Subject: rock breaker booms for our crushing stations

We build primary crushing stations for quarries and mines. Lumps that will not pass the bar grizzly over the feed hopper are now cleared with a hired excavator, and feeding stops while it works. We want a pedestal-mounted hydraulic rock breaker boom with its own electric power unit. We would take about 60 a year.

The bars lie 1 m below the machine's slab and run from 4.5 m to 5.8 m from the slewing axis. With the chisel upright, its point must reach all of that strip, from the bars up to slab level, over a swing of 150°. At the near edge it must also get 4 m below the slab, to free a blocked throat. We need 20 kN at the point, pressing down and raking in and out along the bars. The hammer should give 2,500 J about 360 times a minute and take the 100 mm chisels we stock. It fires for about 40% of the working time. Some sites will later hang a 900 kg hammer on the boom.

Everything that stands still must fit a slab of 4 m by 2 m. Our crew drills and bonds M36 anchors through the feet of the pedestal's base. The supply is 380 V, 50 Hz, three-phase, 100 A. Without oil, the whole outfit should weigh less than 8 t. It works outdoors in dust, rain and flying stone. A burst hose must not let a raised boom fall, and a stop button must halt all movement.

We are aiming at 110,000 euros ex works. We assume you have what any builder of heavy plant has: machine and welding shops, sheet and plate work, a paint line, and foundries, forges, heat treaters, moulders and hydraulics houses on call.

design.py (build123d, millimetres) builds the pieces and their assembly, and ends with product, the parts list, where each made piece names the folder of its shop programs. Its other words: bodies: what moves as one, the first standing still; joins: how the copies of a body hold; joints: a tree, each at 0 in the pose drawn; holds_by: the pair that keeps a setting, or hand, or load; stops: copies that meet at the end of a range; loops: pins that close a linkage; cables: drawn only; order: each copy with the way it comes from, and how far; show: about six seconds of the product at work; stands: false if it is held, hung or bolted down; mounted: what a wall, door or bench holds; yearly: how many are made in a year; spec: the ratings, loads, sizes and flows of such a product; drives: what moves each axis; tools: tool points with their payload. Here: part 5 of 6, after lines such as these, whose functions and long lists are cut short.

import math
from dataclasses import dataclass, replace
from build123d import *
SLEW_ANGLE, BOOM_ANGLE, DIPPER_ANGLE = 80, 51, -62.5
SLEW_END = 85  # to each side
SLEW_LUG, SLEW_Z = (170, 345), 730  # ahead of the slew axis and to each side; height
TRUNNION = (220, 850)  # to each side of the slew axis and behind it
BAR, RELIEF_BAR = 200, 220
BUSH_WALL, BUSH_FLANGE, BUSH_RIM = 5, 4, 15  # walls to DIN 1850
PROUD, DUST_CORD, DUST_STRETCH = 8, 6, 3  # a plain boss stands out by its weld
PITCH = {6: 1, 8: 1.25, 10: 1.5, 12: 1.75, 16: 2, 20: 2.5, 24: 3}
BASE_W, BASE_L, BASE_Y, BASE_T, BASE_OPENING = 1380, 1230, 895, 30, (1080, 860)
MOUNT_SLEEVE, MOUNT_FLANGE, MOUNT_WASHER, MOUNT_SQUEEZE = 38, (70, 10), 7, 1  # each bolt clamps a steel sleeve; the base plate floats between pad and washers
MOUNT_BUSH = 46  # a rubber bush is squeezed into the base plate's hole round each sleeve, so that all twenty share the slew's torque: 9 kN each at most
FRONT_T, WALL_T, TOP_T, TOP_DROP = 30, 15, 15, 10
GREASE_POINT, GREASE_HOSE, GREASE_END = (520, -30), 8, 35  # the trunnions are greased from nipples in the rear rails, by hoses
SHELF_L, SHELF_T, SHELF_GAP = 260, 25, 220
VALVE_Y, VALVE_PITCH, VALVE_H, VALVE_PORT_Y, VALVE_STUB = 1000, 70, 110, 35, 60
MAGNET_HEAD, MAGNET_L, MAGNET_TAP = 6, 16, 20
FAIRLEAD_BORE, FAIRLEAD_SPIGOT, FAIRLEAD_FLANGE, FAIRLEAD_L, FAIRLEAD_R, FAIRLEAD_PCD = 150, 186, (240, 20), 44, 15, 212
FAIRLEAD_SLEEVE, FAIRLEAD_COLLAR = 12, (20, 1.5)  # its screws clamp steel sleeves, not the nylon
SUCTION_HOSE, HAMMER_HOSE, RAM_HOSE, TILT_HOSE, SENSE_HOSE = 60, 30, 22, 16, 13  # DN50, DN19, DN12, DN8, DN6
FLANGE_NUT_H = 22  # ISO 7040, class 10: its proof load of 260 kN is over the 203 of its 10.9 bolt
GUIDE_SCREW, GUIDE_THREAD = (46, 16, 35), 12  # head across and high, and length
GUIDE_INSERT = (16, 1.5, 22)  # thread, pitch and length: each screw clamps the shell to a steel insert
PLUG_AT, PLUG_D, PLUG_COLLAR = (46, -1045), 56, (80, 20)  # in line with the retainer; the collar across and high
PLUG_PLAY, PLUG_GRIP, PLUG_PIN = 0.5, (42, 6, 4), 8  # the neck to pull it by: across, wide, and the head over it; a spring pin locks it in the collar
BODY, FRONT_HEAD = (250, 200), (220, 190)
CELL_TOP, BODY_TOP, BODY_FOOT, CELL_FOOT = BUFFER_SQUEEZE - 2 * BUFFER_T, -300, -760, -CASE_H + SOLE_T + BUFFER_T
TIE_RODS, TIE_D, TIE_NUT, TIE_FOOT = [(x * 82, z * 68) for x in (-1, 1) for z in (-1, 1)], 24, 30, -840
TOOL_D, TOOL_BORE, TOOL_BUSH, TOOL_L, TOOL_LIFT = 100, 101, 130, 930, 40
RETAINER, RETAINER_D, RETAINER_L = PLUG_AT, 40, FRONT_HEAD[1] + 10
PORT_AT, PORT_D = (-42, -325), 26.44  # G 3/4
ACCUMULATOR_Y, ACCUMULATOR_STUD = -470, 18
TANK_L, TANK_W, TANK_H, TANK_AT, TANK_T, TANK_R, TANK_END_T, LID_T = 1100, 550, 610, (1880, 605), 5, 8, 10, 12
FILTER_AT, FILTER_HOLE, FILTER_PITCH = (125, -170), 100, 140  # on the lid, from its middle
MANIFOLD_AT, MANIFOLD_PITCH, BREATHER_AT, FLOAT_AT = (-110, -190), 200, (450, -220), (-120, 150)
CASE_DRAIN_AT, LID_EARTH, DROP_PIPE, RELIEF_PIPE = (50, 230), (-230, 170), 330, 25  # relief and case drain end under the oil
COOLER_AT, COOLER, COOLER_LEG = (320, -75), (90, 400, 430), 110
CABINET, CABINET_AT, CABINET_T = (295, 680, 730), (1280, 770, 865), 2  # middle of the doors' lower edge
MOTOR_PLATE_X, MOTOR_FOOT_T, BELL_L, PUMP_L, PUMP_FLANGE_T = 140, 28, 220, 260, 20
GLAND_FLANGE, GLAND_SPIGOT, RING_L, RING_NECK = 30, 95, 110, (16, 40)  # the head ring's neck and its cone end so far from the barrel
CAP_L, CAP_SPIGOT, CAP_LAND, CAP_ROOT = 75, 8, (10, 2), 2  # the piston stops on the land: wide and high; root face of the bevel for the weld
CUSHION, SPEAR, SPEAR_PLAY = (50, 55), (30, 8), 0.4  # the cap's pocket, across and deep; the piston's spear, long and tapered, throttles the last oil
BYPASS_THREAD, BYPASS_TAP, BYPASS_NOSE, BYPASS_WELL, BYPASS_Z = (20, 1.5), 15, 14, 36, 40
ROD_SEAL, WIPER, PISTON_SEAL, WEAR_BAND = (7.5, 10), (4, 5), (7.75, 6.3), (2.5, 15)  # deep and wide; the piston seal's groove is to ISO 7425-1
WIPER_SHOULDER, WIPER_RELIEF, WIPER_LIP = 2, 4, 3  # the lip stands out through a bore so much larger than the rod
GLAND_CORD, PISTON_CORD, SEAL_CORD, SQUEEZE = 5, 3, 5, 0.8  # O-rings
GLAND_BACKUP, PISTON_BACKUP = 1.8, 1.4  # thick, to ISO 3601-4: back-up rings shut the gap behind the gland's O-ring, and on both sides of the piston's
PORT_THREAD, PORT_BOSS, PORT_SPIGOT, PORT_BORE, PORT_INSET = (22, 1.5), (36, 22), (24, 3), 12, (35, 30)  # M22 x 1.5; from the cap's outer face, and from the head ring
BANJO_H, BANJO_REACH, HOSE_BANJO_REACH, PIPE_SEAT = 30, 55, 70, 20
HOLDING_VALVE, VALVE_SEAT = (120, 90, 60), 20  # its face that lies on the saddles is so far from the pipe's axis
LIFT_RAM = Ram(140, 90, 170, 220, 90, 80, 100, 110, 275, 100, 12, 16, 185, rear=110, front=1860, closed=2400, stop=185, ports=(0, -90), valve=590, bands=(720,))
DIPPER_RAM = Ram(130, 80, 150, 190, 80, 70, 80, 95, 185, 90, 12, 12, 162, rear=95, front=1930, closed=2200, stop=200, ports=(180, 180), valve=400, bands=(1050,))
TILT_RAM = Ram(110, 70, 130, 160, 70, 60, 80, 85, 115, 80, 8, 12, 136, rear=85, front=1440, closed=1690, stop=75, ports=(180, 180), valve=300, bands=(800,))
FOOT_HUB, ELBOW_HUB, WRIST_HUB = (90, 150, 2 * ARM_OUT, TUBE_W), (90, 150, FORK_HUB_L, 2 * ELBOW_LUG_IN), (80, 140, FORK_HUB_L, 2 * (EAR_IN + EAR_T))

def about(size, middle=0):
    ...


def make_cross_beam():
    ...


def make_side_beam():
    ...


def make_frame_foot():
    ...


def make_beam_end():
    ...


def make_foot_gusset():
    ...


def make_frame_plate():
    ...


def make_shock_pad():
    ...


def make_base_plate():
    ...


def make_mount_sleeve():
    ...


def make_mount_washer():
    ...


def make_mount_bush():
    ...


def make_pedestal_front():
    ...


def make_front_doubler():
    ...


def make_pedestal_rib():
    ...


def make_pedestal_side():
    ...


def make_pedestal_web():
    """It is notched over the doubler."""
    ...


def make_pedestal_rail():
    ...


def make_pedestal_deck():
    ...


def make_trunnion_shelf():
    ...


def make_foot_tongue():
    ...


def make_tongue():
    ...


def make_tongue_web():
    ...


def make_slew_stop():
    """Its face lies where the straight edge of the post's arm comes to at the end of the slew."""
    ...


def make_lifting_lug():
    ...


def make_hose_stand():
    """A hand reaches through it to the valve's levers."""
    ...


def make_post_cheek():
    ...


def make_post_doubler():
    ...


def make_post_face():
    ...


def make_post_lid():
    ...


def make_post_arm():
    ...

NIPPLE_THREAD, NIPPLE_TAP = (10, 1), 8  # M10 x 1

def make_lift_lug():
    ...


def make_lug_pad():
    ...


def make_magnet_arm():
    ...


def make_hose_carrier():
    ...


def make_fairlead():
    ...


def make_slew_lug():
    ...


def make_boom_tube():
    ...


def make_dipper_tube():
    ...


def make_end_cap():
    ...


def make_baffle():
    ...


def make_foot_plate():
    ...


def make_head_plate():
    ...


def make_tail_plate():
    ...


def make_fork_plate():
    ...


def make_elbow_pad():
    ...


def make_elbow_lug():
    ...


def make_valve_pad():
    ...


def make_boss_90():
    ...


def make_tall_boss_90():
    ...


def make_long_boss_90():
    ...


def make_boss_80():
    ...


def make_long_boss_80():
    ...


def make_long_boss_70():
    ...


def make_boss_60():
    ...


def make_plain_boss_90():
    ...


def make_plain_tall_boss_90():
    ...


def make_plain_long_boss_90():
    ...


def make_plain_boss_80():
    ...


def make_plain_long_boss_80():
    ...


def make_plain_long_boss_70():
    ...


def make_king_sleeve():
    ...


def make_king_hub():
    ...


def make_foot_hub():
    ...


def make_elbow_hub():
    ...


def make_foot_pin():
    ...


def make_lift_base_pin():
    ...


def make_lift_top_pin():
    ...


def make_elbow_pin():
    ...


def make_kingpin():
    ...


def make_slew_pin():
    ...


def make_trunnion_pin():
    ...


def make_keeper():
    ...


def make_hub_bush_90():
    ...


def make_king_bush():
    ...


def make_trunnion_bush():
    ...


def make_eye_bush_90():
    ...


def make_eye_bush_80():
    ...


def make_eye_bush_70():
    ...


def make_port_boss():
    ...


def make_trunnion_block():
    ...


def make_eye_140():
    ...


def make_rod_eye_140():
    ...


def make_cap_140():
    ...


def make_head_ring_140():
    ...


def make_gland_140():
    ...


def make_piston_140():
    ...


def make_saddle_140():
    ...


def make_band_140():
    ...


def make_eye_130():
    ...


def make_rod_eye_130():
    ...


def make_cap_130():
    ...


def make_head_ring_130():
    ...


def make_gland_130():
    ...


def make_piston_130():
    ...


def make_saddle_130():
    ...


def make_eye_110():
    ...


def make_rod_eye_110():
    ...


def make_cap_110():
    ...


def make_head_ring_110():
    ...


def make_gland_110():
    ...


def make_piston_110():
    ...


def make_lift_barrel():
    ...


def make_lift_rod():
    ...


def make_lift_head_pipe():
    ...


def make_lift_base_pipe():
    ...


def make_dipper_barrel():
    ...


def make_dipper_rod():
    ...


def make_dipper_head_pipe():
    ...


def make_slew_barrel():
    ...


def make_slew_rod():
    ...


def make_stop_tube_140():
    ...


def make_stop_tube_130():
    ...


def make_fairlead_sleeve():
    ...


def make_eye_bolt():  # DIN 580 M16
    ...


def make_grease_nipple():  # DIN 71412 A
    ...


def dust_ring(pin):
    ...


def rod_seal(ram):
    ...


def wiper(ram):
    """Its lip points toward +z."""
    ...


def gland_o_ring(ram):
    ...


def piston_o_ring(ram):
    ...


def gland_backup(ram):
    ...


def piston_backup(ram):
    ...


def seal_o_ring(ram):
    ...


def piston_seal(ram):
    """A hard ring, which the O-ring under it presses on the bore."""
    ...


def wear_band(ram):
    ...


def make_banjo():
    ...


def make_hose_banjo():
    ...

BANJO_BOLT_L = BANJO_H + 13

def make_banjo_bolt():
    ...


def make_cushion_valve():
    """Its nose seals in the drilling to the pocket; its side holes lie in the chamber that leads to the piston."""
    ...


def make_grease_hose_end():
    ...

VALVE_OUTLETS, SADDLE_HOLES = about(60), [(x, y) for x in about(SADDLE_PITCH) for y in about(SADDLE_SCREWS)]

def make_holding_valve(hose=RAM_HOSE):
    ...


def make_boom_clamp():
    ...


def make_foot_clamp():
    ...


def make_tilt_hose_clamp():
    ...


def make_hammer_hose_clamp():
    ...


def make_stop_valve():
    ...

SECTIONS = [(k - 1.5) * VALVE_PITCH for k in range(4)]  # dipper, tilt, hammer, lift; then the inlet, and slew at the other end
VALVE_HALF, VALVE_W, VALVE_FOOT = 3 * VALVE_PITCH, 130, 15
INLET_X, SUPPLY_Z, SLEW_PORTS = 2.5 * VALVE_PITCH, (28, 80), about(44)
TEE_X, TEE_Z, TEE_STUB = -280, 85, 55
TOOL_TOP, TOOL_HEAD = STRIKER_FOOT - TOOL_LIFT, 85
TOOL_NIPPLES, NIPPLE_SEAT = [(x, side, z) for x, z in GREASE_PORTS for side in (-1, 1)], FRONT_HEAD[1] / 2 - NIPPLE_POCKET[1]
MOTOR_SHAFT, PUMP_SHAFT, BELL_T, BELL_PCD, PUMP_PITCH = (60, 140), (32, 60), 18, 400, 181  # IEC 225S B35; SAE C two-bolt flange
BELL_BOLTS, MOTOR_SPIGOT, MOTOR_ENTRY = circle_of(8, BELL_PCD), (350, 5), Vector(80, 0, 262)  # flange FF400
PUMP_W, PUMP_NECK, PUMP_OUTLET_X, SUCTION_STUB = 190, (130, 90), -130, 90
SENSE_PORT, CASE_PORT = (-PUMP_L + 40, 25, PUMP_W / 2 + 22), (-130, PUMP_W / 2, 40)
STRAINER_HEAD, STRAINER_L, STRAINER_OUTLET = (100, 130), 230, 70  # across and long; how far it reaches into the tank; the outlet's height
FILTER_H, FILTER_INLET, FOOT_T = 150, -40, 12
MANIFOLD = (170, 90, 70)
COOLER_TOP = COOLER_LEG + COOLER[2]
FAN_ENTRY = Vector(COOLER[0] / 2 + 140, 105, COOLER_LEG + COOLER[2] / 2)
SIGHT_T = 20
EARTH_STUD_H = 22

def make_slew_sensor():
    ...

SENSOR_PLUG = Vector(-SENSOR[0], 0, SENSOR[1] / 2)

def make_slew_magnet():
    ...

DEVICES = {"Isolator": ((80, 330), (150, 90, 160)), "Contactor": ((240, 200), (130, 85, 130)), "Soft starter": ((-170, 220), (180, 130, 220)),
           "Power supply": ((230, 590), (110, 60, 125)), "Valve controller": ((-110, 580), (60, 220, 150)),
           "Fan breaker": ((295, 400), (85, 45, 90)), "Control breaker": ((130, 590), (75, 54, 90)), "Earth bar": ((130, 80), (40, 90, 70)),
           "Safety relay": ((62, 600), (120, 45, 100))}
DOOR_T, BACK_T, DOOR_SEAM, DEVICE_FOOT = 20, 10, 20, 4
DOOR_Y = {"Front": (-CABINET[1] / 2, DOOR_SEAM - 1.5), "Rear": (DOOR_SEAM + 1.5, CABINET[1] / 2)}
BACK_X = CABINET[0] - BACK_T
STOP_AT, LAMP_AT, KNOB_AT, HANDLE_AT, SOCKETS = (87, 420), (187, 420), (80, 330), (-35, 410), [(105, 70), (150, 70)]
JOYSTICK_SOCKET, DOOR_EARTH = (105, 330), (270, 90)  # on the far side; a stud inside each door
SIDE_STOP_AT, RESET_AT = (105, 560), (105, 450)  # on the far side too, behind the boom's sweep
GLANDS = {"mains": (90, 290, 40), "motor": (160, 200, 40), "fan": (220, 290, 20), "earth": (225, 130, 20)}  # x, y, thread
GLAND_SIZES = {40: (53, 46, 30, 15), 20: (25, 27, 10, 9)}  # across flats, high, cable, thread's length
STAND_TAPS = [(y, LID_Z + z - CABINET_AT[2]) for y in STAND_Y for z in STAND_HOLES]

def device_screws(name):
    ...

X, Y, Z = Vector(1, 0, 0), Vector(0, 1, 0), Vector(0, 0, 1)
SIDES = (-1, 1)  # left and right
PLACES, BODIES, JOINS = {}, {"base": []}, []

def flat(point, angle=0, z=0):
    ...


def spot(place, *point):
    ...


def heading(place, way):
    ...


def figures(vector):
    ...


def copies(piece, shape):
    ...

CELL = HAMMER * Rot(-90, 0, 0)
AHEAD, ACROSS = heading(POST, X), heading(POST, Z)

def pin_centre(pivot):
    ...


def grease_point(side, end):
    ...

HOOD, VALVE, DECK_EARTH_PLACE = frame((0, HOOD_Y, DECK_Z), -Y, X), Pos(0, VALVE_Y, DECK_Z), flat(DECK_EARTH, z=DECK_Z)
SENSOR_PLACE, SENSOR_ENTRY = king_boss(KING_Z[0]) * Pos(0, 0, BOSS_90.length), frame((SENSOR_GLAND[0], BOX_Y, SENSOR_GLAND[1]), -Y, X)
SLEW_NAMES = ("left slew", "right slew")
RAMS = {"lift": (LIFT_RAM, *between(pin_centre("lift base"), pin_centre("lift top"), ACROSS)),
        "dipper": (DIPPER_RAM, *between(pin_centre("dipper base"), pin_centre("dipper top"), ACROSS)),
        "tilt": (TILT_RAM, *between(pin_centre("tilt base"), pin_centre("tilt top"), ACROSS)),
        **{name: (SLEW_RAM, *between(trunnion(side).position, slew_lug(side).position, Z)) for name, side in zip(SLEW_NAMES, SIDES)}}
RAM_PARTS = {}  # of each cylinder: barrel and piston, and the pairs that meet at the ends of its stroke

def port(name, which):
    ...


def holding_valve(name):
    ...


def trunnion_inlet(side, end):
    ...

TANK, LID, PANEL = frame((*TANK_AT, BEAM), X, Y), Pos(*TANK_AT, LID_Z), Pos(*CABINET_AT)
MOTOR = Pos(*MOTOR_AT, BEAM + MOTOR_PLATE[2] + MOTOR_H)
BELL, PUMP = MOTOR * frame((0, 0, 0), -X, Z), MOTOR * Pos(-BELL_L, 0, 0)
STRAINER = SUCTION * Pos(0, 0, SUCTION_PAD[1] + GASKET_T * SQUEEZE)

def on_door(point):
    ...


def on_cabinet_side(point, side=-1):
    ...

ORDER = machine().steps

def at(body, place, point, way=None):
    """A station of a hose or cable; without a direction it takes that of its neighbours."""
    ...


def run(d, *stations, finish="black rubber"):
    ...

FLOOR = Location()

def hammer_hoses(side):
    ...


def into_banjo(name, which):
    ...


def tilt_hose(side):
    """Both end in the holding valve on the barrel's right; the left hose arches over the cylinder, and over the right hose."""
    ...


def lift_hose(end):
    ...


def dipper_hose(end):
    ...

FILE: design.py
def slew_hose(side, which):
    """Each tee feeds the base of one cylinder and the head of the other, so that one pushes while the other pulls."""
    y = SLEW_PORTS[(side > 0) != which]
    tee = Vector(TEE_X, y, TEE_Z)
    if side > 0:
        way = [*out_of(VALVE, tee - X * TEE_STUB, -X, 18), at("base", VALVE, (TEE_X - 2 * TEE_STUB - 7, y, TEE_Z - TEE_STUB), -Z),
               *over_floor(*([(-370, 1120, 970), (-270, 1270, 870)], [(-390, 860, 1010), (-410, 650, 910)])[which])]
    else:
        way = [*out_of(VALVE, tee - Z * TEE_STUB, -Z, 18), *over_floor(*([(-210, 990, 960), (60, 1080, 950), (300, 1240, 870)], [(-215, 1010, 1020), (60, 800, 1020), (280, 660, 1000), (340, 600, 900)])[which])]
    return run(TILT_HOSE, *way, *into_banjo(SLEW_NAMES[side > 0], which))


def grease_hose(side, end):
    inlet, point = trunnion_inlet(side, end), grease_point(side, end)
    return run(GREASE_HOSE, *[at(f"{SLEW_NAMES[side > 0]} barrel", inlet, (0, 0, GREASE_END + z), Z) for z in (-15, 10)],
               *over_floor((-side * 470, TRUNNION[1] + SHELF_L / 2 + 30, inlet.position.Z)), *into(point, (0, 0, GREASE_END), Z, 15))


MANIFOLD_PLACE, COOLER_PLACE = LID * flat(MANIFOLD_AT), LID * flat(COOLER_AT)


def out_of(place, point, way, inside=25):
    """Two stations that leave a ferrule whose mouth is at point."""
    return [at("base", place, Vector(point) + way * reach, way) for reach in (-inside, 10)]


def into(place, point, way, inside=25):
    return [(body, where, -direction) for body, where, direction in out_of(place, point, way, inside)[::-1]]


def over_floor(*points):
    return [at("base", FLOOR, point) for point in points]


def supply_hoses():
    ports = [(x, MANIFOLD[1] / 2 + VALVE_STUB, 40) for x in about(110)]
    pressure, back = ((INLET_X, VALVE_W / 2 + VALVE_STUB, z) for z in SUPPLY_Z)
    cooler_in, cooler_out = (0, COOLER[1] / 2 + 45, COOLER_TOP - 25), (0, -COOLER[1] / 2 - 28, COOLER_TOP - 45 - VALVE_STUB)
    return [run(SUCTION_HOSE, *out_of(STRAINER, (STRAINER_HEAD[0] / 2 + 10 + SUCTION_STUB, 0, STRAINER_OUTLET), X, 40), *over_floor((1305, 1140, 350)), *into(PUMP, (-PUMP_L - SUCTION_STUB, 0, 0), -X, 40)),
            run(HAMMER_HOSE, *out_of(PUMP, (PUMP_OUTLET_X, 0, PUMP_W / 2 + VALVE_STUB), Z), *over_floor((1790, 1170, 820), (1820, 850, 850)), *into(MANIFOLD_PLACE, ports[1], Y)),
            run(RAM_HOSE, *out_of(PUMP, Vector(CASE_PORT) + Y * VALVE_STUB, Y), *over_floor((1810, 1550, 590), (1890, 1300, 800), (1925, 960, 990)), *into(LID * flat(CASE_DRAIN_AT), (0, 0, 14 + VALVE_STUB), Z)),
            run(SENSE_HOSE, *out_of(VALVE, (INLET_X, 0, VALVE_H + VALVE_STUB), Z), *over_floor((200, 1090, 1340), (245, 1270, 1250), (380, 1480, 1240), (800, 1505, 1000), (1480, 1500, 680)),
                *into(PUMP, Vector(SENSE_PORT) + Y * VALVE_STUB, Y)),
            run(HAMMER_HOSE, *out_of(MANIFOLD_PLACE, ports[0], Y), *over_floor((1705, 900, 870), (1450, 1330, 800), (800, 1560, 1000), (330, 1500, 1170), (180, 1290, 1145)), *into(VALVE, pressure, Y)),
            run(HAMMER_HOSE, *out_of(VALVE, back, Y), *over_floor((180, 1290, 1200), (340, 1540, 1200), (820, 1610, 1000), (1600, 1400, 900), (2120, 1080, 1130)), *into(COOLER_PLACE, cooler_in, Y, 18)),
            run(HAMMER_HOSE, *out_of(COOLER_PLACE, cooler_out, -Z), at("base", FLOOR, (2205, 295, 1000), -Z), *into(LID * flat(FILTER_AT, FILTER_INLET), (50 + VALVE_STUB, 0, 50), X))]


def terminal(name, end, y=0):
    """Where a wire leaves a device, above or below."""
    (side, z), (deep, _, high) = DEVICES[name]
    return at("base", PANEL, (BACK_X - deep / 4, side + y, z + end * high / 2), Z * end)


def back_to(station):
    return station[0], station[1], -station[2]


def in_cabinet(*points):
    return [at("base", PANEL, point) for point in points]


def in_rear_door(*points):
    """A door's leads cross to it in a bight beside its hinge, which feeds its whole swing"""
    return [at("rear door", PANEL, point) for point in points]


def out_of_cabinet(name):
    return [at("base", PANEL, (*GLANDS[name][:2], z), -Z) for z in (15, -50)]


def behind(place, depth, body="rear door"):
    return at(body, place, (0, 0, -depth), -Z)


def earths():
    """From the mains cable's earth core to the bar, which is screwed to the enclosure; from there to both doors, the tank and the pedestal."""
    lid_stud, deck_stud = (at("base", place, (0, 0, EARTH_STUD_H), -Z) for place in (LID * flat(LID_EARTH), DECK_EARTH_PLACE))
    bights = {"front door": [(190, 40, 200), (60, -110, 220), (80, -290, 250)], "rear door": [(205, 125, 175), (100, 185, 230), (80, 290, 250)]}
    doors = [(terminal("Earth bar", 1, side * 10 - 25), *in_cabinet(*bights[name]), at(name, PANEL, (DOOR_T - 2, side * DOOR_EARTH[0], DOOR_EARTH[1]), -X)) for name, side in zip(bights, SIDES)]
    ways = [(at("base", PANEL, (*GLANDS["mains"][:2], 12), Z), *in_cabinet((110, 270, 70), (180, 215, 140)), back_to(terminal("Earth bar", 1, 35))), *doors,
            (terminal("Earth bar", 1, 10), *in_cabinet((225, 135, 130)), *out_of_cabinet("earth"), *over_floor((1560, 920, 770), (1640, 900, 850)), lid_stud),
            (back_to(lid_stud), *over_floor((1650, 930, 860), (1430, 1290, 790), (800, 1460, 1020), (480, 1420, 1190)), deck_stud)]
    return [run(8, *way, finish="#7ab800 plastic") for way in ways]


def stop_circuit():
    """Two channels, from the safety relay through both buttons and the operator's socket, and back. The relay's contacts feed the valves and the contactor's coil."""
    door_stop, side_stop = behind(on_door(STOP_AT), 55), behind(on_cabinet_side(SIDE_STOP_AT, 1), 55, "base")
    operator, reset = behind(on_cabinet_side(JOYSTICK_SOCKET, 1), 25, "base"), behind(on_cabinet_side(RESET_AT, 1), 45, "base")
    ways = [(terminal("Power supply", 1, 0), *in_cabinet((235, 150, 705)), back_to(terminal("Safety relay", 1, 16))),
            (terminal("Safety relay", -1, 0), *in_cabinet((195, 70, 480), (85, 170, 595), (50, 285, 600)), *in_rear_door((50, 275, 480), (90, 110, 435)), back_to(door_stop)),
            (door_stop, *in_rear_door((95, 120, 455), (35, 260, 500)), *in_cabinet((25, 280, 600), (80, 210, 595)), back_to(side_stop)),
            (side_stop, *in_cabinet((80, 220, 450)), back_to(operator)),
            (operator, *in_cabinet((125, 225, 385), (190, 125, 465)), back_to(terminal("Safety relay", -1, 8))),
            (terminal("Safety relay", 1, 0), *in_cabinet((200, 90, 690), (130, 210, 570)), back_to(reset)),
            (terminal("Safety relay", -1, 16), *in_cabinet((210, 110, 470), (195, 190, 390)), back_to(terminal("Contactor", 1, -26))),  # coil, and mirror contact
            (terminal("Safety relay", 1, -16), *in_cabinet((262, -5, 700)), back_to(terminal("Valve controller", 1, 60))),  # start, and the relay's state
            (terminal("Safety relay", -1, -16), *in_cabinet((200, 10, 500), (130, -130, 520), (120, -260, 330)), back_to(behind(on_cabinet_side(SOCKETS[0]), 25, "base")))]
    return [run(6, *way, finish="yellow plastic") for way in ways]


def wiring():
    sockets, module = [on_cabinet_side(point) for point in SOCKETS], (VALVE_W / 2 + 110, 55)
    modules = [-INLET_X, *SECTIONS]
    lead = dict(finish="blue plastic")
    return [run(30, at("base", FLOOR, (1150, 1900, 15), -Y), at("base", FLOOR, (1150, 1450, 15), -Y), at("base", FLOOR, (1200, 1100, 380)), *[back_to(s) for s in out_of_cabinet("mains")[::-1]], back_to(terminal("Isolator", -1, 32))),
            run(16, terminal("Isolator", 1, 32), *in_cabinet((235, 180, 475)), back_to(terminal("Contactor", 1, 26))),
            run(16, terminal("Contactor", -1, -26), *in_cabinet((225, 195, 50), (215, -40, 40)), back_to(terminal("Soft starter", -1, 42))),
            run(30, terminal("Soft starter", 1, 42), *in_cabinet((130, -100, 450), (60, 40, 310), (120, 180, 130)), *out_of_cabinet("motor"), *over_floor((1600, 1030, 690), (1900, 1220, 690)), *into(MOTOR, MOTOR_ENTRY, -X, 60)),
            run(10, terminal("Contactor", -1, 26), *in_cabinet((215, 305, 110), (200, 310, 250)), back_to(terminal("Fan breaker", -1, -12))),
            run(10, terminal("Fan breaker", 1, 12), *in_cabinet((180, 315, 470), (150, 312, 200)), *out_of_cabinet("fan"), *over_floor((1620, 1000, 740), (2100, 930, 840), (2360, 800, 1020)), *into(COOLER_PLACE, FAN_ENTRY, Y)),
            run(6, terminal("Isolator", 1, -32), back_to(terminal("Control breaker", -1, -20)), **lead),
            run(6, terminal("Control breaker", 1, 20), *in_cabinet((262, 180, 700)), back_to(terminal("Power supply", 1, -22)), **lead),
            run(6, terminal("Valve controller", 1, 90), *in_cabinet((200, 0, 700), (130, 120, 620), (150, 250, 400)), back_to(behind(on_cabinet_side(JOYSTICK_SOCKET, 1), 25, "base")), **lead),
            *earths(),
            *stop_circuit(),
            run(6, terminal("Power supply", -1, 22), *in_cabinet((190, 210, 490), (175, 60, 440)), back_to(terminal("Valve controller", -1, 90)), **lead),
            run(6, terminal("Valve controller", -1, 60), *in_cabinet((195, -10, 450), (100, 160, 380), (50, 290, 290)), *in_rear_door((55, 285, 385), (90, 220, 420)), back_to(behind(on_door(LAMP_AT), 45)), **lead),
            run(6, terminal("Valve controller", -1, -30), back_to(terminal("Soft starter", 1, -42)), **lead),
            *[run(6, terminal("Valve controller", -1, y), *in_cabinet((point[0] + 60, -270, 350)), back_to(behind(place, 25, "base")), **lead) for y, point, place in zip((-70, -95), SOCKETS, sockets)],
            run(14, at("base", sockets[0], (0, 0, 24), Z), *over_floor((1400, 290, 850), (1420, 270, 620), (1290, 280, 520), (1190, 420, 640), (1000, 1200, 700), (600, 1520, 1050), (150, 1480, 1180), (90, 1270, 1190)),
                at("base", VALVE, (SECTIONS[-1], *module), -Y)),
            *[run(8, at("base", VALVE, (a + 10, *module), Y), at("base", VALVE, ((a + b) / 2, module[0] + 30, module[1] + 10), X), at("base", VALVE, (b - 10, *module), -Y)) for a, b in zip(modules, modules[1:])],
            run(8, at("base", SENSOR_PLACE, SENSOR_PLUG, -X), *[at("base", SENSOR_ENTRY, (0, 0, z), -Z) for z in (40, -FRONT_T - 10)],
                *over_floor((-250, 530, 530), (-520, 640, 680), (-510, 690, 950), (-320, 1100, 1030), (-290, 1205, 1120)), at("base", VALVE, (modules[0] - 10, *module), -Y)),
            run(8, at("base", sockets[1], (0, 0, 24), Z), *over_floor((1450, 300, 850), (1480, 290, 600), (1600, 290, 520), (1660, 290, 700), (1640, 300, 860), (1650, 560, 900)), at("base", LID * flat(FLOAT_AT), (0, 0, 55), -Z))]


def hoses():
    return [*supply_hoses(), *[hose for side in SIDES for hose in (*hammer_hoses(side), tilt_hose(side), lift_hose(side), dipper_hose(side), slew_hose(side, 0), slew_hose(side, 1), grease_hose(side, -1), grease_hose(side, 1))]]

# ================================================================ what the pieces are
STEEL, SHEET, PIN_STEEL, BRONZE, IRON = "structural steel S355", "mild steel S235", "alloy steel 42CrMo4", "phosphor bronze", "ductile iron"
RED, SIGNAL_RED, BLACK, GREY, LIGHT_GREY, ZINC = "#c81e28 paint", "#dc2a1e paint", "black paint", "dark grey paint", "#c4c8c8 paint", "zinc steel"
SIZES, ARM_RAMS = (LIFT_RAM, DIPPER_RAM, TILT_RAM), ("Lift", "Dipper", "Tilt")
MADE = {
    (STEEL, GREY): ["Cross beam", "Side beam", "Frame foot", "Beam end", "Foot gusset", "Frame plate"],
    (STEEL, RED): ["Base plate", "Pedestal front", "Front doubler", "Pedestal rib", "Hose stand", "Pedestal side", "Trunnion shelf", "Pedestal web", "Pedestal rail", "Pedestal deck", "Lifting lug", "Foot tongue", "Tongue", "Tongue web", "Slew stop", "King sleeve", "King hub",
                   "Post face", "Post arm", "Post lid", "Post cheek", "Post doubler", "Slew lug", "Lift lug", "Lug pad", "Keeper", "Magnet arm", "Hose carrier",
                   "Boom tube", "Dipper tube", "Baffle", "End cap", "Foot plate", "Head plate", "Tail plate", "Fork plate", "Elbow pad", "Elbow lug", "Valve pad",
                   *[f"{kind} {d}" for kind in ("Boss", "Long boss", "Plain boss", "Plain long boss") for d in (90, 80, 70)], "Tall boss 90", "Plain tall boss 90", "Boss 60", "Foot hub", "Elbow hub", "Wrist hub",
                   "Bracket base", "Bracket ear", "Ear web", "Bracket cheek", "Bracket rib", "Skid", "Motor plate"],
    (SHEET, RED): ["Hood", "Hood back", "Rear cover", "Rear cover frame", "Rear cover lid", "Sight pad", "Suction pad", "Tank body", "Tank back", "Tank baffle", "Drain end", "Manhole end", "Manhole cover", "Tank lid", "Cabinet stand"],
    (STEEL, SIGNAL_RED): ["Left shell", "Right shell", "Sole plate", "Case flange", "Hose guard", "Wear plate", "Wear strip", "Wear lip", "Plug collar", "Guide stop"],
    ("steel C45", ZINC): ["Plug"],
    (STEEL, BLACK): [f"{kind} barrel" for kind in (*ARM_RAMS, "Slew")] + [f"{piece} {ram.bore}" for piece in ("Cap", "Head ring", "Eye", "Rod eye", "Band") for ram in SIZES] + ["Saddle 140", "Saddle 130", "Saddle 110", "Trunnion block", "Port boss"],
    (SHEET, BLACK): [f"{kind} head pipe" for kind in ARM_RAMS] + ["Lift base pipe", "Dipper base pipe", "Tilt base pipe"],
    ("steel C45", "chrome"): [f"{kind} rod" for kind in (*ARM_RAMS, "Slew")],
    (IRON, BLACK): [f"Gland {ram.bore}" for ram in SIZES],
    (STEEL, "steel"): [f"Stop tube {ram.bore}" for ram in SIZES],
    (STEEL, "blackened steel"): ["Mount sleeve"],
    (IRON, "cast iron"): [f"Piston {ram.bore}" for ram in SIZES],
    (PIN_STEEL, "blackened steel"): ["Foot pin", "Lift base pin", "Lift top pin", "Elbow pin", "Pin 80", "Tilt base pin", "Tilt top pin", "Kingpin", "Slew pin", "Trunnion pin"],
    (BRONZE, BRONZE): ["King bush", "Hub bush 90", "Hub bush 80", "Trunnion bush", "Eye bush 90", "Eye bush 80", "Eye bush 70"],
    ("PA6", "white plastic"): ["Side guide", "End guide"],
    ("PA6", "black plastic"): ["Fairlead"],
    ("rubber NR", "black rubber"): ["Shock pad"],
    # The buffers bear warm oil and chisel paste. Breakers have them cast in polyurethane; these are cut from nitrile sheet
    ("rubber NBR", "black rubber"): ["Top buffer", "Collar buffer", "Bottom buffer", "Manhole gasket", "Suction gasket"],
}


def thread(d, start, end, male=False, pitch=None):
    return {"male": male, "d": d, "pitch": pitch or PITCH[d], "from": figures(start), "to": figures(end)}


def stud(d, length, pitch=None):
    return [thread(d, (0, 0, 0), (0, 0, -length), True, pitch)]


def sold(name, material, finish, grams=None, threads=None, **more):
    return {"bought": name, "material": material, "finish": finish, **({"grams": grams} if grams else {}), **({"threads": threads} if threads else {}), **more}


BREAKER, CABINET_NAME = "hydraulic breaker percussion cylinder, 100 mm tool, 2500 J, 360 blows a minute at 110 l/min and 160 bar", "sheet steel enclosure 680 x 730 x 295, IP55, two doors with a rod lock"
MOTOR_NAME, PUMP_NAME = "three-phase motor IEC 225S B35, 37 kW, 380 V, 70 A, 1480 rpm", "load-sensing axial piston pump, 74 cm3, 280 bar, SAE C, with a power limiter at 37 kW"
BONDED_SEAL_NAME = "bonded seal M10, 10.7 x 16 x 1.5, nitrile, 400 bar"
BACKUP_GRADE = "uncut, polyurethane of 55 Shore D, 400 bar"
CELL_PARTS = ("Cell body", "Back head", "Front head", "Seal sleeve", "Upper tool bush", "Lower tool bush", "Tie rod", "Spool", "Spool cap", "Accumulator", "Striker")
PORT_STUD, PANEL_STUD = stud(PORT_THREAD[0], LID_T, PORT_THREAD[1]), stud(22, 14, 1.5)
BOUGHT = {
    **{piece: sold(BREAKER, PIN_STEEL, "blackened steel") for piece in CELL_PARTS},
    "Cell body": sold(BREAKER, PIN_STEEL, "blackened steel", threads=[thread(PORT_D, (PORT_AT[0], side * BODY[1] / 2, PORT_AT[1]), (PORT_AT[0], side * (BODY[1] / 2 - 20), PORT_AT[1]), pitch=1.814) for side in SIDES]
                      + [thread(24, (BODY[0] / 2, 0, ACCUMULATOR_Y), (BODY[0] / 2 - ACCUMULATOR_STUD - 2, 0, ACCUMULATOR_Y), pitch=2)]),
    "Front head": sold(BREAKER, PIN_STEEL, "blackened steel", threads=[thread(TIE_D, (x, y, BODY_FOOT), (x, y, TIE_FOOT - 5)) for x, y in TIE_RODS]
                       + [thread(NIPPLE_THREAD[0], (x, side * NIPPLE_SEAT, z), (x, side * (NIPPLE_SEAT - NIPPLE_TAP), z), pitch=NIPPLE_THREAD[1]) for x, side, z in TOOL_NIPPLES]),
    "Tie rod": sold(BREAKER, PIN_STEEL, "blackened steel", threads=[thread(TIE_D, (0, 0, BODY_FOOT + 10), (0, 0, TIE_FOOT), True)]),
    "Accumulator": sold(BREAKER, PIN_STEEL, "blackened steel", threads=stud(24, ACCUMULATOR_STUD, 2)),
    "Tool": sold("breaker moil point 100 x 930", PIN_STEEL, "blackened steel"),
    "Retainer": sold(f"breaker tool retainer pin {RETAINER_D} x {RETAINER_L}, hardened", PIN_STEEL, "blackened steel"),
    "Plug pin": sold(f"slotted spring pin {PLUG_PIN} x {PLUG_COLLAR[0]}, ISO 8752", "spring steel", "blackened steel"),
    "Hammer elbow": sold("adapter G 3/4 with swivel elbow and hose end DN19, 350 bar", STEEL, ZINC, threads=stud(PORT_D, 16, 1.814)),
    "Stop valve": sold("high-pressure ball valve DN20, 350 bar, with hose ends", STEEL, ZINC),
    "Holding valve": sold("double counterbalance valve, 60 l/min, 350 bar, four screws M8, with cutting rings and hose ends", STEEL, BLACK),
    "Tilt holding valve": sold("double counterbalance valve, 60 l/min, 350 bar, four screws M8, with cutting rings and hose ends DN8", STEEL, BLACK),
    "Cushion valve": sold("relief cartridge set to 200 bar, with a check valve for the reverse flow, M20 x 1.5, 60 l/min, with its seals", STEEL, BLACK, threads=stud(BYPASS_THREAD[0], BYPASS_TAP - 3, BYPASS_THREAD[1])),
    "Grease hose end": sold("hose end M10 x 1 for grease hose DN4, 400 bar", STEEL, ZINC, threads=stud(NIPPLE_THREAD[0], 6, NIPPLE_THREAD[1])),
    "Nut M20": sold("prevailing-torque nut M20, full height, class 10, ISO 7040", STEEL, ZINC, threads=[thread(20, (0, 0, 0), (0, 0, FLANGE_NUT_H))]),
    "Banjo": sold("banjo fitting for a 20 mm line, M22 x 1.5, with cutting ring and sealing edges", STEEL, BLACK),
    "Hose banjo": sold("banjo hose end DN8, M22 x 1.5, crimped, with sealing edges, 350 bar", STEEL, ZINC),
    "Banjo bolt": sold("hollow screw M22 x 1.5", STEEL, BLACK, threads=[thread(PORT_THREAD[0], (0, 0, -BANJO_H), (0, 0, -BANJO_BOLT_L), True, PORT_THREAD[1])]),
    "Boom clamp": sold("twin hose clamp 30 and 16, DIN 3015-3", "PP", "black plastic"),
    "Foot clamp": sold("twin hose clamp 22 and 22, DIN 3015-3", "PP", "black plastic"),
    "Tilt hose clamp": sold("hose clamp 16, DIN 3015-2", "PP", "black plastic"),
    "Hammer hose clamp": sold("hose clamp 30, DIN 3015-2", "PP", "black plastic"),
    **{f"Dust ring {d}": {"bought": f"ORING {d + 2 * BUSH_RIM - DUST_STRETCH}x{DUST_CORD}"} for d in (FOOT_HUB[0], WRIST_HUB[0])},
    "Guide screw": sold("socket screw M12 x 35 with a captive cup washer 46", STEEL, "chrome", threads=stud(GUIDE_THREAD, GUIDE_SCREW[2])),
    "Guide insert": sold("steel threaded insert M12, M16 x 1.5 outside, 22 long", STEEL, ZINC, threads=[*stud(GUIDE_INSERT[0], GUIDE_INSERT[2], GUIDE_INSERT[1]), thread(GUIDE_THREAD, (0, 0, 0), (0, 0, -GUIDE_INSERT[2]))]),
    "Fairlead sleeve": sold(f"flanged steel compression limiter for M8, {FAIRLEAD_SLEEVE} x {FAIRLEAD_FLANGE[1]}", STEEL, ZINC),
    "Eye bolt": sold("eye bolt M16, DIN 580", STEEL, RED, 280, stud(16, 27)),
    "Grease nipple": sold("cone-head lubricating nipple M10 x 1", ZINC, ZINC, 6.1, stud(10, 5.5, 1)),
    "Valve bank": sold("load-sensing proportional valve, five sections with port reliefs, 130 l/min, 24 V 5 A, CAN bus", "cast iron", GREY, 42000),
    "Motor": sold(MOTOR_NAME, "cast iron", "#2a5a8a paint", 210000, [thread(16, (0, y, z), (22, y, z)) for y, z in BELL_BOLTS]),
    "Motor rotor": sold(MOTOR_NAME, "steel C45", "steel", 80000),
    "Coupling": sold("jaw coupling 60 to 32, keyed", "cast iron", "cast iron", 9000),
    "Bell housing": sold("bell housing IEC 225 to SAE C", "aluminium A356", "aluminium", 12000, [thread(16, (x, 0, BELL_L), (x, 0, BELL_L - 25)) for x in about(PUMP_PITCH)]),
    "Pump": sold(PUMP_NAME, "cast iron", BLACK, 26000),
    "Pump shaft": sold(PUMP_NAME, PIN_STEEL, "steel", 7000),
    "Suction strainer": sold("tank-wall suction strainer DN50, 160 l/min, with shut-off foot valve and hose end", "aluminium A380", "aluminium", 3200),
    "Return filter": sold("tank-top return filter, 160 l/min, 10 micron", "aluminium A380", BLACK, 4500),
    "Manifold": sold("tank-top pressure manifold with relief valve 220 bar, filter, gauges and foot seal", STEEL, ZINC, 9000),
    # The hammer makes 22 kW of heat while it fires, which is under half of the time; the temperature switch guards the oil.
    "Cooler": sold("air-blast oil cooler 12 kW, fan 380 V 250 W", "aluminium 3003-H14", "aluminium", 24000),
    "Breather": sold("filler breather M22 x 1.5", "PA6", "black plastic", 150, PORT_STUD),
    "Level switch": sold("oil level and temperature switch 24 V, M22 x 1.5", "stainless steel 304", "stainless steel", 300, PORT_STUD),
    "Drain plug": sold("magnetic drain plug M22 x 1.5, DIN 910", STEEL, ZINC, threads=stud(PORT_THREAD[0], 13, PORT_THREAD[1])),
    "Sight screw": sold("hollow screw M10 x 30 with O-rings, for a sight glass", STEEL, ZINC, threads=[thread(10, (0, 0, -SIGHT_T + 4), (0, 0, -SIGHT_T - TANK_END_T), True)]),
    "Bonded seal ring": sold(BONDED_SEAL_NAME, ZINC, ZINC, 0.89),
    "Bonded seal lip": sold(BONDED_SEAL_NAME, "rubber", "black", 0.066),
    "Drain fitting": sold("tank fitting M22 x 1.5 with drop pipe and hose end DN12", STEEL, ZINC, threads=PORT_STUD),
    "Mount washer": sold("fabric-reinforced rubber washer 38 x 70 x 7", "rubber NBR", "black rubber"),
    "Mount bush": sold(f"fabric-reinforced rubber bush {MOUNT_SLEEVE} x {MOUNT_BUSH} x {BASE_T}", "rubber NBR", "black rubber"),
    "Slew sensor": sold("non-contact magnetic angle sensor, 24 V, CAN bus, IP69K", "aluminium A380", "aluminium", 120),
    "Slew magnet": sold("position magnet of the angle sensor, in a hexagon screw M10 x 16", "stainless steel 304", "stainless steel", 20, stud(10, MAGNET_L)),
    "Sight glass": sold("oil sight glass 176 with thermometer", "PA6", "light grey plastic", 250),
    "Enclosure": sold(CABINET_NAME, "steel DC01", LIGHT_GREY, 34000, [thread(8, (CABINET[0], y, z), (BACK_X, y, z)) for y, z in STAND_TAPS] + [thread(6, (BACK_X, y, z), (CABINET[0] - 1, y, z)) for name in DEVICES for y, z in device_screws(name)]),
    **{f"{name} gasket": sold(f"self-adhesive foam gasket 10 x 6 of the enclosure's {name.lower()} door", "foam", "black rubber") for name in DOOR_Y},
    "Front door": sold(CABINET_NAME, "steel DC01", LIGHT_GREY),
    "Rear door": sold(CABINET_NAME, "steel DC01", LIGHT_GREY),
    "Door handle": sold("handle of the enclosure's rod lock, 22 mm", "PA6", "black plastic", 150, PANEL_STUD),
    "Isolator": sold("moulded-case circuit breaker and isolator, three poles, 400 V 100 A", "PA6", "grey plastic", 2000),
    "Contactor": sold("contactor with overload relay and mirror contact, three poles, 400 V 80 A, coil 24 V", "PA6", "grey plastic", 1600),
    "Fan breaker": sold("motor protection breaker, three poles, 400 V 0.63 to 1 A", "PA6", "grey plastic", 300),
    "Control breaker": sold("miniature circuit breaker, three poles, 400 V 2 A", "PA6", "grey plastic", 350),
    "Earth bar": sold("protective earth terminal bar, six ways, 16 mm2", "brass C360", "brass", 300),
    "Earth stud": sold("earth stud M10 with nut and ring lugs", "brass C360", "brass", 45, stud(10, LID_T)),
    "Soft starter": sold("soft starter 37 kW, 400 V 72 A", "PA6", "dark grey plastic", 4500),
    "Power supply": sold("power supply 380 V to 24 V 10 A, fused", "aluminium 5052-H32", "aluminium", 1000),
    "Valve controller": sold("mobile valve controller, 24 V, CAN bus", "aluminium A380", BLACK, 1200),
    "Stop button": sold("emergency stop button 22 mm, two break contacts, 24 V 10 A", "PA6", "red plastic", 70, PANEL_STUD),
    "Safety relay": sold("safety relay, two channels, monitored reset and feedback loop, 24 V, three contacts of 6 A, PL e", "PA6", "yellow plastic", 350),
    "Reset button": sold("push button 22 mm, one make contact, 24 V", "PA6", "blue plastic", 40, PANEL_STUD),
    "Pilot lamp": sold("pilot lamp 22 mm, 24 V", "PC", "green plastic", 25, PANEL_STUD),
    "Isolator knob": sold("door-coupling rotary handle with shaft, 22 mm", "PA6", "black plastic", 150, PANEL_STUD),
    "Socket": sold("circular connector with plug, twelve poles, 22 mm, 24 V 10 A, IP67", "PA6", "black plastic", 60, PANEL_STUD),
    "Panel nut": sold("panel nut M22 x 1.5", "PA6", "black plastic", 3, [thread(22, (0, 0, 0), (0, 0, 6), pitch=1.5)]),
}
for size in SIZES:
    BOUGHT |= {f"Rod seal {size.bore}": sold(f"rod seal {size.rod} x {size.rod + 2 * ROD_SEAL[0]:g} x {ROD_SEAL[1]}, polyurethane U-cup, 400 bar", "TPU", "blue plastic"),
               f"Wiper {size.bore}": sold(f"wiper ring {size.rod} x {size.rod + 2 * WIPER[0]} x {WIPER[1]}, {WIPER[1] + WIPER_LIP} over its lip, polyurethane", "TPU", "black rubber"),
               f"Piston seal {size.bore}": sold(f"piston seal {size.bore} x {size.bore - 2 * PISTON_SEAL[0]:g} x {PISTON_SEAL[1]}, ISO 7425-1, polyurethane of 72 Shore D, 400 bar", "TPU", "black plastic"),
               f"Seal O-ring {size.bore}": {"bought": f"ORING {size.bore - 2 * PISTON_SEAL[0]:g}x{SEAL_CORD}"},
               f"Wear band {size.bore}": sold(f"guide tape {WEAR_BAND[1]} x {WEAR_BAND[0]} for a bore of {size.bore}", "PTFE", "brown plastic"),
               f"Gland back-up ring {size.bore}": sold(f"back-up ring {size.bore - 2 * GLAND_CORD * SQUEEZE:g} x {size.bore} x {GLAND_BACKUP}, {BACKUP_GRADE}", "TPU", "white plastic"),
               f"Piston back-up ring {size.bore}": sold(f"back-up ring {size.rod} x {size.rod + 2 * PISTON_CORD * SQUEEZE:g} x {PISTON_BACKUP}, {BACKUP_GRADE}", "TPU", "white plastic"),
               f"Gland O-ring {size.bore}": {"bought": f"ORING {size.bore - 2 * GLAND_CORD * SQUEEZE:g}x{GLAND_CORD}"},
               f"Piston O-ring {size.bore}": {"bought": f"ORING {size.rod - 1}x{PISTON_CORD}"}}
for entry, (_, _, cable, reach) in GLAND_SIZES.items():
    BOUGHT |= {f"Cable gland {entry}": sold(f"cable gland M{entry} x 1.5 for a cable of {cable} mm, nylon, IP68", "PA6", "black plastic", threads=stud(entry, reach, 1.5)),
               f"Gland nut {entry}": sold(f"locknut M{entry} x 1.5", "PA6", "black plastic", threads=[thread(entry, (0, 0, 0), (0, 0, 6), pitch=1.5)])}
# Screws are of class 8.8; those of the hammer's flange are 10.9, and the one that holds each piston is 12.9.
for piece in PLACES:
    kind, _, metric = piece.rpartition(" M")
    if standard := {"Bolt": "ISO4017", "Cap screw": "ISO4762", "Nut": "ISO7040"}.get(kind):
        BOUGHT.setdefault(piece, {"bought": f"{standard} M{metric}", "finish": "blackened steel" if kind == "Cap screw" else ZINC})


def drive(name, litres):
    """A cylinder's force at the working and the relief pressure, and its speed outward at so many litres a minute. The holding valve is its brake.
    The lift cylinder carries the arm by pushing; the others must also carry it by pulling, and are rated by that weaker side."""
    ram = RAMS[name][0]
    area = math.pi / 4 * ram.bore ** 2
    works = area if name == "lift" else area - math.pi / 4 * ram.rod ** 2
    return {"joint": f"{name} stroke", "by": RAM_PARTS[name]["drive"], "rated": BAR / 10 * works // 1000 * 1000, "peak": RELIEF_BAR / 10 * works // 1000 * 1000, "speed": round(litres * 1e6 / 60 / area), "brake": bool(ram.valve)}


def hinge(name, on, moves, centre, axis, travel=None):
    return {"name": name, "type": "hinge", "on": on, "moves": moves, "at": figures(centre), "axis": figures(axis), **({"range": list(travel)} if travel else {})}


def slide(name, on, moves, place, way, travel):
    return {"name": name, "type": "slide", "on": on, "moves": moves, "at": figures(place.position), "axis": figures(heading(place, way)), "range": [round(end, 2) for end in travel]}


def stroke(name):
    """From the piston against the cap to the stop tube against the gland."""
    ram, _, length = RAMS[name]
    travel = ram.front - GLAND_FLANGE - GLAND_SPIGOT - ram.stop - ram.piston - CAP_SPIGOT - ram.barrel_from
    return ram.closed - length, ram.closed + travel - length


def swing(name, end):
    """The angle of the cylinder's joint at an end of its stroke, by the law of cosines."""
    (_, place, length), (centre, axis) = RAMS[name], AXES[name.split()[-1]]
    base, top = place.position - centre, spot(place, length, 0, 0) - centre
    now = math.degrees(math.atan2(base.cross(top).dot(axis), base.dot(top)))
    then = math.degrees(math.acos((base.length ** 2 + top.length ** 2 - (length + stroke(name)[end]) ** 2) / (2 * base.length * top.length)))
    return round((then if now > 0 else -then) - now, 2)


def pose(**angles):
    """The strokes that turn the arm's joints by so many degrees."""
    moves = {}
    for name, angle in angles.items():
        (_, place, length), (centre, axis) = RAMS[name], AXES[name]
        top = centre + (spot(place, length, 0, 0) - centre).rotate(Axis((0, 0, 0), axis), angle)
        moves[f"{name} stroke"] = round((top - place.position).length - length, 1)
    return moves


def oil_way(name, which):
    """From a hose end of the holding valve, through pipe and banjo, to one side of the piston."""
    ram = RAMS[name][0]
    mouth, chamber = spot(holding_valve(name), VALVE_OUTLETS[which], HOLDING_VALVE[1] / 2 + VALVE_STUB / 3, 0), spot(port(name, which), 0, 0, ((CUSHION[0], ram.bore)[which] - ram.tube) / 2 - 8)
    return {"of": "oil", "bar": BAR, "in": figures(mouth), "out": figures(chamber), "bore": 8}


AXES = {"slew": (Vector(0, 0, SLEW_Z), Z), "lift": (pin_centre("foot"), ACROSS), "dipper": (pin_centre("elbow"), ACROSS), "tilt": (pin_centre("wrist"), ACROSS)}
# The controller meters the slew's oil by the sensor's angle: 6 degrees a second, slowing to 1.5 over the last 15 degrees, so that the boom meets a stop with about 20 J.
# The last 8 degrees are also cushioned by the cylinder that shuts; both arms of the post then meet their stops, 3 mm before its piston would meet the cap.
# The strokes give 106, 105 and 106 degrees of lift, dipper and tilt; fully folded, the tool's point stays clear of the lift cylinder.
STOPS = [("slew", SLEW_ANGLE - SLEW_END, ["Post arm-1", "Slew stop-1"]), ("slew", SLEW_ANGLE + SLEW_END, ["Post arm-1", "Slew stop-2"]),
         *[(name, swing(name, end), RAM_PARTS[name]["stops"][end]) for name in ("lift", "dipper", "tilt") for end in (0, 1)]]
ENDS = {"slew": ("base", "post"), "lift": ("post", "boom"), "dipper": ("boom", "dipper"), "tilt": ("dipper", "hammer"), **{name: ("base", "post") for name in SLEW_NAMES}}
TIP = spot(CELL, 0, 0, TOOL_TOP - TOOL_L)

if __name__ == "__main__":
    assembly = Compound(children=[
        *copies("Cross beam", make_cross_beam()),  # Cross beam
        *copies("Side beam", make_side_beam()),  # Side beam
        *copies("Frame foot", make_frame_foot()),  # Frame foot
        *copies("Beam end", make_beam_end()),  # Beam end
        *copies("Foot gusset", make_foot_gusset()),  # Foot gusset
        *copies("Frame plate", make_frame_plate()),  # Frame plate
        *copies("Shock pad", make_shock_pad()),  # Shock pad
        *copies("Base plate", make_base_plate()),  # Base plate
        *copies("Pedestal front", make_pedestal_front()),  # Pedestal front
        *copies("Front doubler", make_front_doubler()),  # Front doubler
        *copies("Pedestal rib", make_pedestal_rib()),  # Pedestal rib
        *copies("Hose stand", make_hose_stand()),  # Hose stand
        *copies("Pedestal side", make_pedestal_side()),  # Pedestal side
        *copies("Trunnion shelf", make_trunnion_shelf()),  # Trunnion shelf
        *copies("Boss 60", make_boss_60()),  # Boss 60
        *copies("Pedestal web", make_pedestal_web()),  # Pedestal web
        *copies("Pedestal rail", make_pedestal_rail()),  # Pedestal rail
        *copies("Pedestal deck", make_pedestal_deck()),  # Pedestal deck
        *copies("Lifting lug", make_lifting_lug()),  # Lifting lug
        *copies("Foot tongue", make_foot_tongue()),  # Foot tongue
        *copies("Tongue", make_tongue()),  # Tongue
        *copies("King sleeve", make_king_sleeve()),  # King sleeve
        *copies("Slew stop", make_slew_stop()),  # Slew stop
        *copies("Tongue web", make_tongue_web()),  # Tongue web
        *copies("Boss 90", make_boss_90()),  # Boss 90
        *copies("Tall boss 90", make_tall_boss_90()),  # Tall boss 90
        *copies("Mount bush", make_mount_bush()),  # Mount bush
        *copies("Mount washer", make_mount_washer()),  # Mount washer
        *copies("Mount sleeve", make_mount_sleeve()),  # Mount sleeve
        *copies("Slew barrel", make_slew_barrel()),  # Slew barrel
        *copies("Trunnion block", make_trunnion_block()),  # Trunnion block
        *copies("Cap 110", make_cap_110()),  # Cap 110
        *copies("Head ring 110", make_head_ring_110()),  # Head ring 110
        *copies("Port boss", make_port_boss()),  # Port boss
        *copies("Trunnion bush", make_trunnion_bush()),  # Trunnion bush
        *copies("Grease nipple", make_grease_nipple()),  # Grease nipple
        *copies("Grease hose end", make_grease_hose_end()),  # Grease hose end
        *copies("Cushion valve", make_cushion_valve()),  # Cushion valve
        *copies("Slew rod", make_slew_rod()),  # Slew rod
        *copies("Eye 110", make_eye_110()),  # Eye 110
        *copies("Rod eye 110", make_rod_eye_110()),  # Rod eye 110
        *copies("Eye bush 70", make_eye_bush_70()),  # Eye bush 70
        *copies("Gland 110", make_gland_110()),  # Gland 110
        *copies("Rod seal 110", rod_seal(TILT_RAM)),  # Rod seal 110
        *copies("Wiper 110", wiper(TILT_RAM)),  # Wiper 110
        *copies("Gland O-ring 110", gland_o_ring(TILT_RAM)),  # Gland O-ring 110
        *copies("Gland back-up ring 110", gland_backup(TILT_RAM)),  # Gland back-up ring 110
        *copies("Piston 110", make_piston_110()),  # Piston 110
        *copies("Piston O-ring 110", piston_o_ring(TILT_RAM)),  # Piston O-ring 110
        *copies("Piston back-up ring 110", piston_backup(TILT_RAM)),  # Piston back-up ring 110
        *copies("Seal O-ring 110", seal_o_ring(TILT_RAM)),  # Seal O-ring 110
        *copies("Piston seal 110", piston_seal(TILT_RAM)),  # Piston seal 110
        *copies("Wear band 110", wear_band(TILT_RAM)),  # Wear band 110
        *copies("Banjo", make_banjo()),  # Banjo
        *copies("Hose banjo", make_hose_banjo()),  # Hose banjo
        *copies("Banjo bolt", make_banjo_bolt()),  # Banjo bolt
        *copies("Trunnion pin", make_trunnion_pin()),  # Trunnion pin
        *copies("Post face", make_post_face()),  # Post face
        *copies("Post arm", make_post_arm()),  # Post arm
        *copies("King hub", make_king_hub()),  # King hub
        *copies("Post lid", make_post_lid()),  # Post lid
        *copies("Post cheek", make_post_cheek()),  # Post cheek
        *copies("Post doubler", make_post_doubler()),  # Post doubler
        *copies("Slew lug", make_slew_lug()),  # Slew lug
        *copies("Lift lug", make_lift_lug()),  # Lift lug
        *copies("Lug pad", make_lug_pad()),  # Lug pad
        *copies("Plain boss 90", make_plain_boss_90()),  # Plain boss 90
        *copies("Plain tall boss 90", make_plain_tall_boss_90()),  # Plain tall boss 90
        *copies("King bush", make_king_bush()),  # King bush
        *copies("Dust ring 90", dust_ring(90)),  # Dust ring 90
        *copies("Kingpin", make_kingpin()),  # Kingpin
        *copies("Magnet arm", make_magnet_arm()),  # Magnet arm
        *copies("Slew magnet", make_slew_magnet()),  # Slew magnet
        *copies("Slew sensor", make_slew_sensor()),  # Slew sensor
        *copies("Hose carrier", make_hose_carrier()),  # Hose carrier
        *copies("Fairlead", make_fairlead()),  # Fairlead
        *copies("Fairlead sleeve", make_fairlead_sleeve()),  # Fairlead sleeve
        *copies("Slew pin", make_slew_pin()),  # Slew pin
        *copies("Keeper", make_keeper()),  # Keeper
        *copies("Boom tube", make_boom_tube()),  # Boom tube
        *copies("Baffle", make_baffle()),  # Baffle
        *copies("End cap", make_end_cap()),  # End cap
        *copies("Foot plate", make_foot_plate()),  # Foot plate
        *copies("Head plate", make_head_plate()),  # Head plate
        *copies("Long boss 80", make_long_boss_80()),  # Long boss 80
        *copies("Long boss 90", make_long_boss_90()),  # Long boss 90
        *copies("Plain long boss 80", make_plain_long_boss_80()),  # Plain long boss 80
        *copies("Plain long boss 90", make_plain_long_boss_90()),  # Plain long boss 90
        *copies("Foot hub", make_foot_hub()),  # Foot hub
        *copies("Hub bush 90", make_hub_bush_90()),  # Hub bush 90
        *copies("Eye bolt", make_eye_bolt()),  # Eye bolt
        *copies("Boom clamp", make_boom_clamp()),  # Boom clamp
        *copies("Foot clamp", make_foot_clamp()),  # Foot clamp
        *copies("Foot pin", make_foot_pin()),  # Foot pin
        *copies("Lift barrel", make_lift_barrel()),  # Lift barrel
        *copies("Cap 140", make_cap_140()),  # Cap 140
        *copies("Head ring 140", make_head_ring_140()),  # Head ring 140
        *copies("Saddle 140", make_saddle_140()),  # Saddle 140
        *copies("Eye 140", make_eye_140()),  # Eye 140
        *copies("Rod eye 140", make_rod_eye_140()),  # Rod eye 140
        *copies("Eye bush 90", make_eye_bush_90()),  # Eye bush 90
        *copies("Lift rod", make_lift_rod()),  # Lift rod
        *copies("Gland 140", make_gland_140()),  # Gland 140
        *copies("Rod seal 140", rod_seal(LIFT_RAM)),  # Rod seal 140
        *copies("Wiper 140", wiper(LIFT_RAM)),  # Wiper 140
        *copies("Gland O-ring 140", gland_o_ring(LIFT_RAM)),  # Gland O-ring 140
        *copies("Gland back-up ring 140", gland_backup(LIFT_RAM)),  # Gland back-up ring 140
        *copies("Stop tube 140", make_stop_tube_140()),  # Stop tube 140
        *copies("Piston 140", make_piston_140()),  # Piston 140
        *copies("Piston O-ring 140", piston_o_ring(LIFT_RAM)),  # Piston O-ring 140
        *copies("Piston back-up ring 140", piston_backup(LIFT_RAM)),  # Piston back-up ring 140
        *copies("Seal O-ring 140", seal_o_ring(LIFT_RAM)),  # Seal O-ring 140
        *copies("Piston seal 140", piston_seal(LIFT_RAM)),  # Piston seal 140
        *copies("Wear band 140", wear_band(LIFT_RAM)),  # Wear band 140
        *copies("Lift head pipe", make_lift_head_pipe()),  # Lift head pipe
        *copies("Holding valve", make_holding_valve()),  # Holding valve
        *copies("Lift base pipe", make_lift_base_pipe()),  # Lift base pipe
        *copies("Band 140", make_band_140()),  # Band 140
        *copies("Lift base pin", make_lift_base_pin()),  # Lift base pin
        *copies("Lift top pin", make_lift_top_pin()),  # Lift top pin
        *copies("Dipper tube", make_dipper_tube()),  # Dipper tube
        *copies("Elbow pad", make_elbow_pad()),  # Elbow pad
        *copies("Elbow lug", make_elbow_lug()),  # Elbow lug
        *copies("Elbow hub", make_elbow_hub()),  # Elbow hub
        *copies("Tail plate", make_tail_plate()),  # Tail plate
        *copies("Fork plate", make_fork_plate()),  # Fork plate
        *copies("Long boss 70", make_long_boss_70()),  # Long boss 70
        *copies("Boss 80", make_boss_80()),  # Boss 80
        *copies("Valve pad", make_valve_pad()),  # Valve pad
        *copies("Plain long boss 70", make_plain_long_boss_70()),  # Plain long boss 70
        *copies("Plain boss 80", make_plain_boss_80()),  # Plain boss 80
        *copies("Tilt hose clamp", make_tilt_hose_clamp()),  # Tilt hose clamp
        *copies("Hammer hose clamp", make_hammer_hose_clamp()),  # Hammer hose clamp
        *copies("Stop valve", make_stop_valve()),  # Stop valve
        *copies("Elbow pin", make_elbow_pin()),  # Elbow pin
        *copies("Dipper barrel", make_dipper_barrel()),  # Dipper barrel
        *copies("Cap 130", make_cap_130()),  # Cap 130
        *copies("Head ring 130", make_head_ring_130()),  # Head ring 130
        *copies("Saddle 130", make_saddle_130()),  # Saddle 130
        *copies("Eye 130", make_eye_130()),  # Eye 130
        *copies("Rod eye 130", make_rod_eye_130()),  # Rod eye 130
        *copies("Eye bush 80", make_eye_bush_80()),  # Eye bush 80
        *copies("Dipper rod", make_dipper_rod()),  # Dipper rod
        *copies("Gland 130", make_gland_130()),  # Gland 130
        *copies("Rod seal 130", rod_seal(DIPPER_RAM)),  # Rod seal 130
        *copies("Wiper 130", wiper(DIPPER_RAM)),  # Wiper 130
        *copies("Gland O-ring 130", gland_o_ring(DIPPER_RAM)),  # Gland O-ring 130
        *copies("Gland back-up ring 130", gland_backup(DIPPER_RAM)),  # Gland back-up ring 130
        *copies("Stop tube 130", make_stop_tube_130()),  # Stop tube 130
        *copies("Piston 130", make_piston_130()),  # Piston 130
        *copies("Piston O-ring 130", piston_o_ring(DIPPER_RAM)),  # Piston O-ring 130
        *copies("Piston back-up ring 130", piston_backup(DIPPER_RAM)),  # Piston back-up ring 130
        *copies("Seal O-ring 130", seal_o_ring(DIPPER_RAM)),  # Seal O-ring 130
        *copies("Piston seal 130", piston_seal(DIPPER_RAM)),  # Piston seal 130
        *copies("Wear band 130", wear_band(DIPPER_RAM)),  # Wear band 130
        *copies("Dipper head pipe", make_dipper_head_pipe()),  # Dipper head pipe
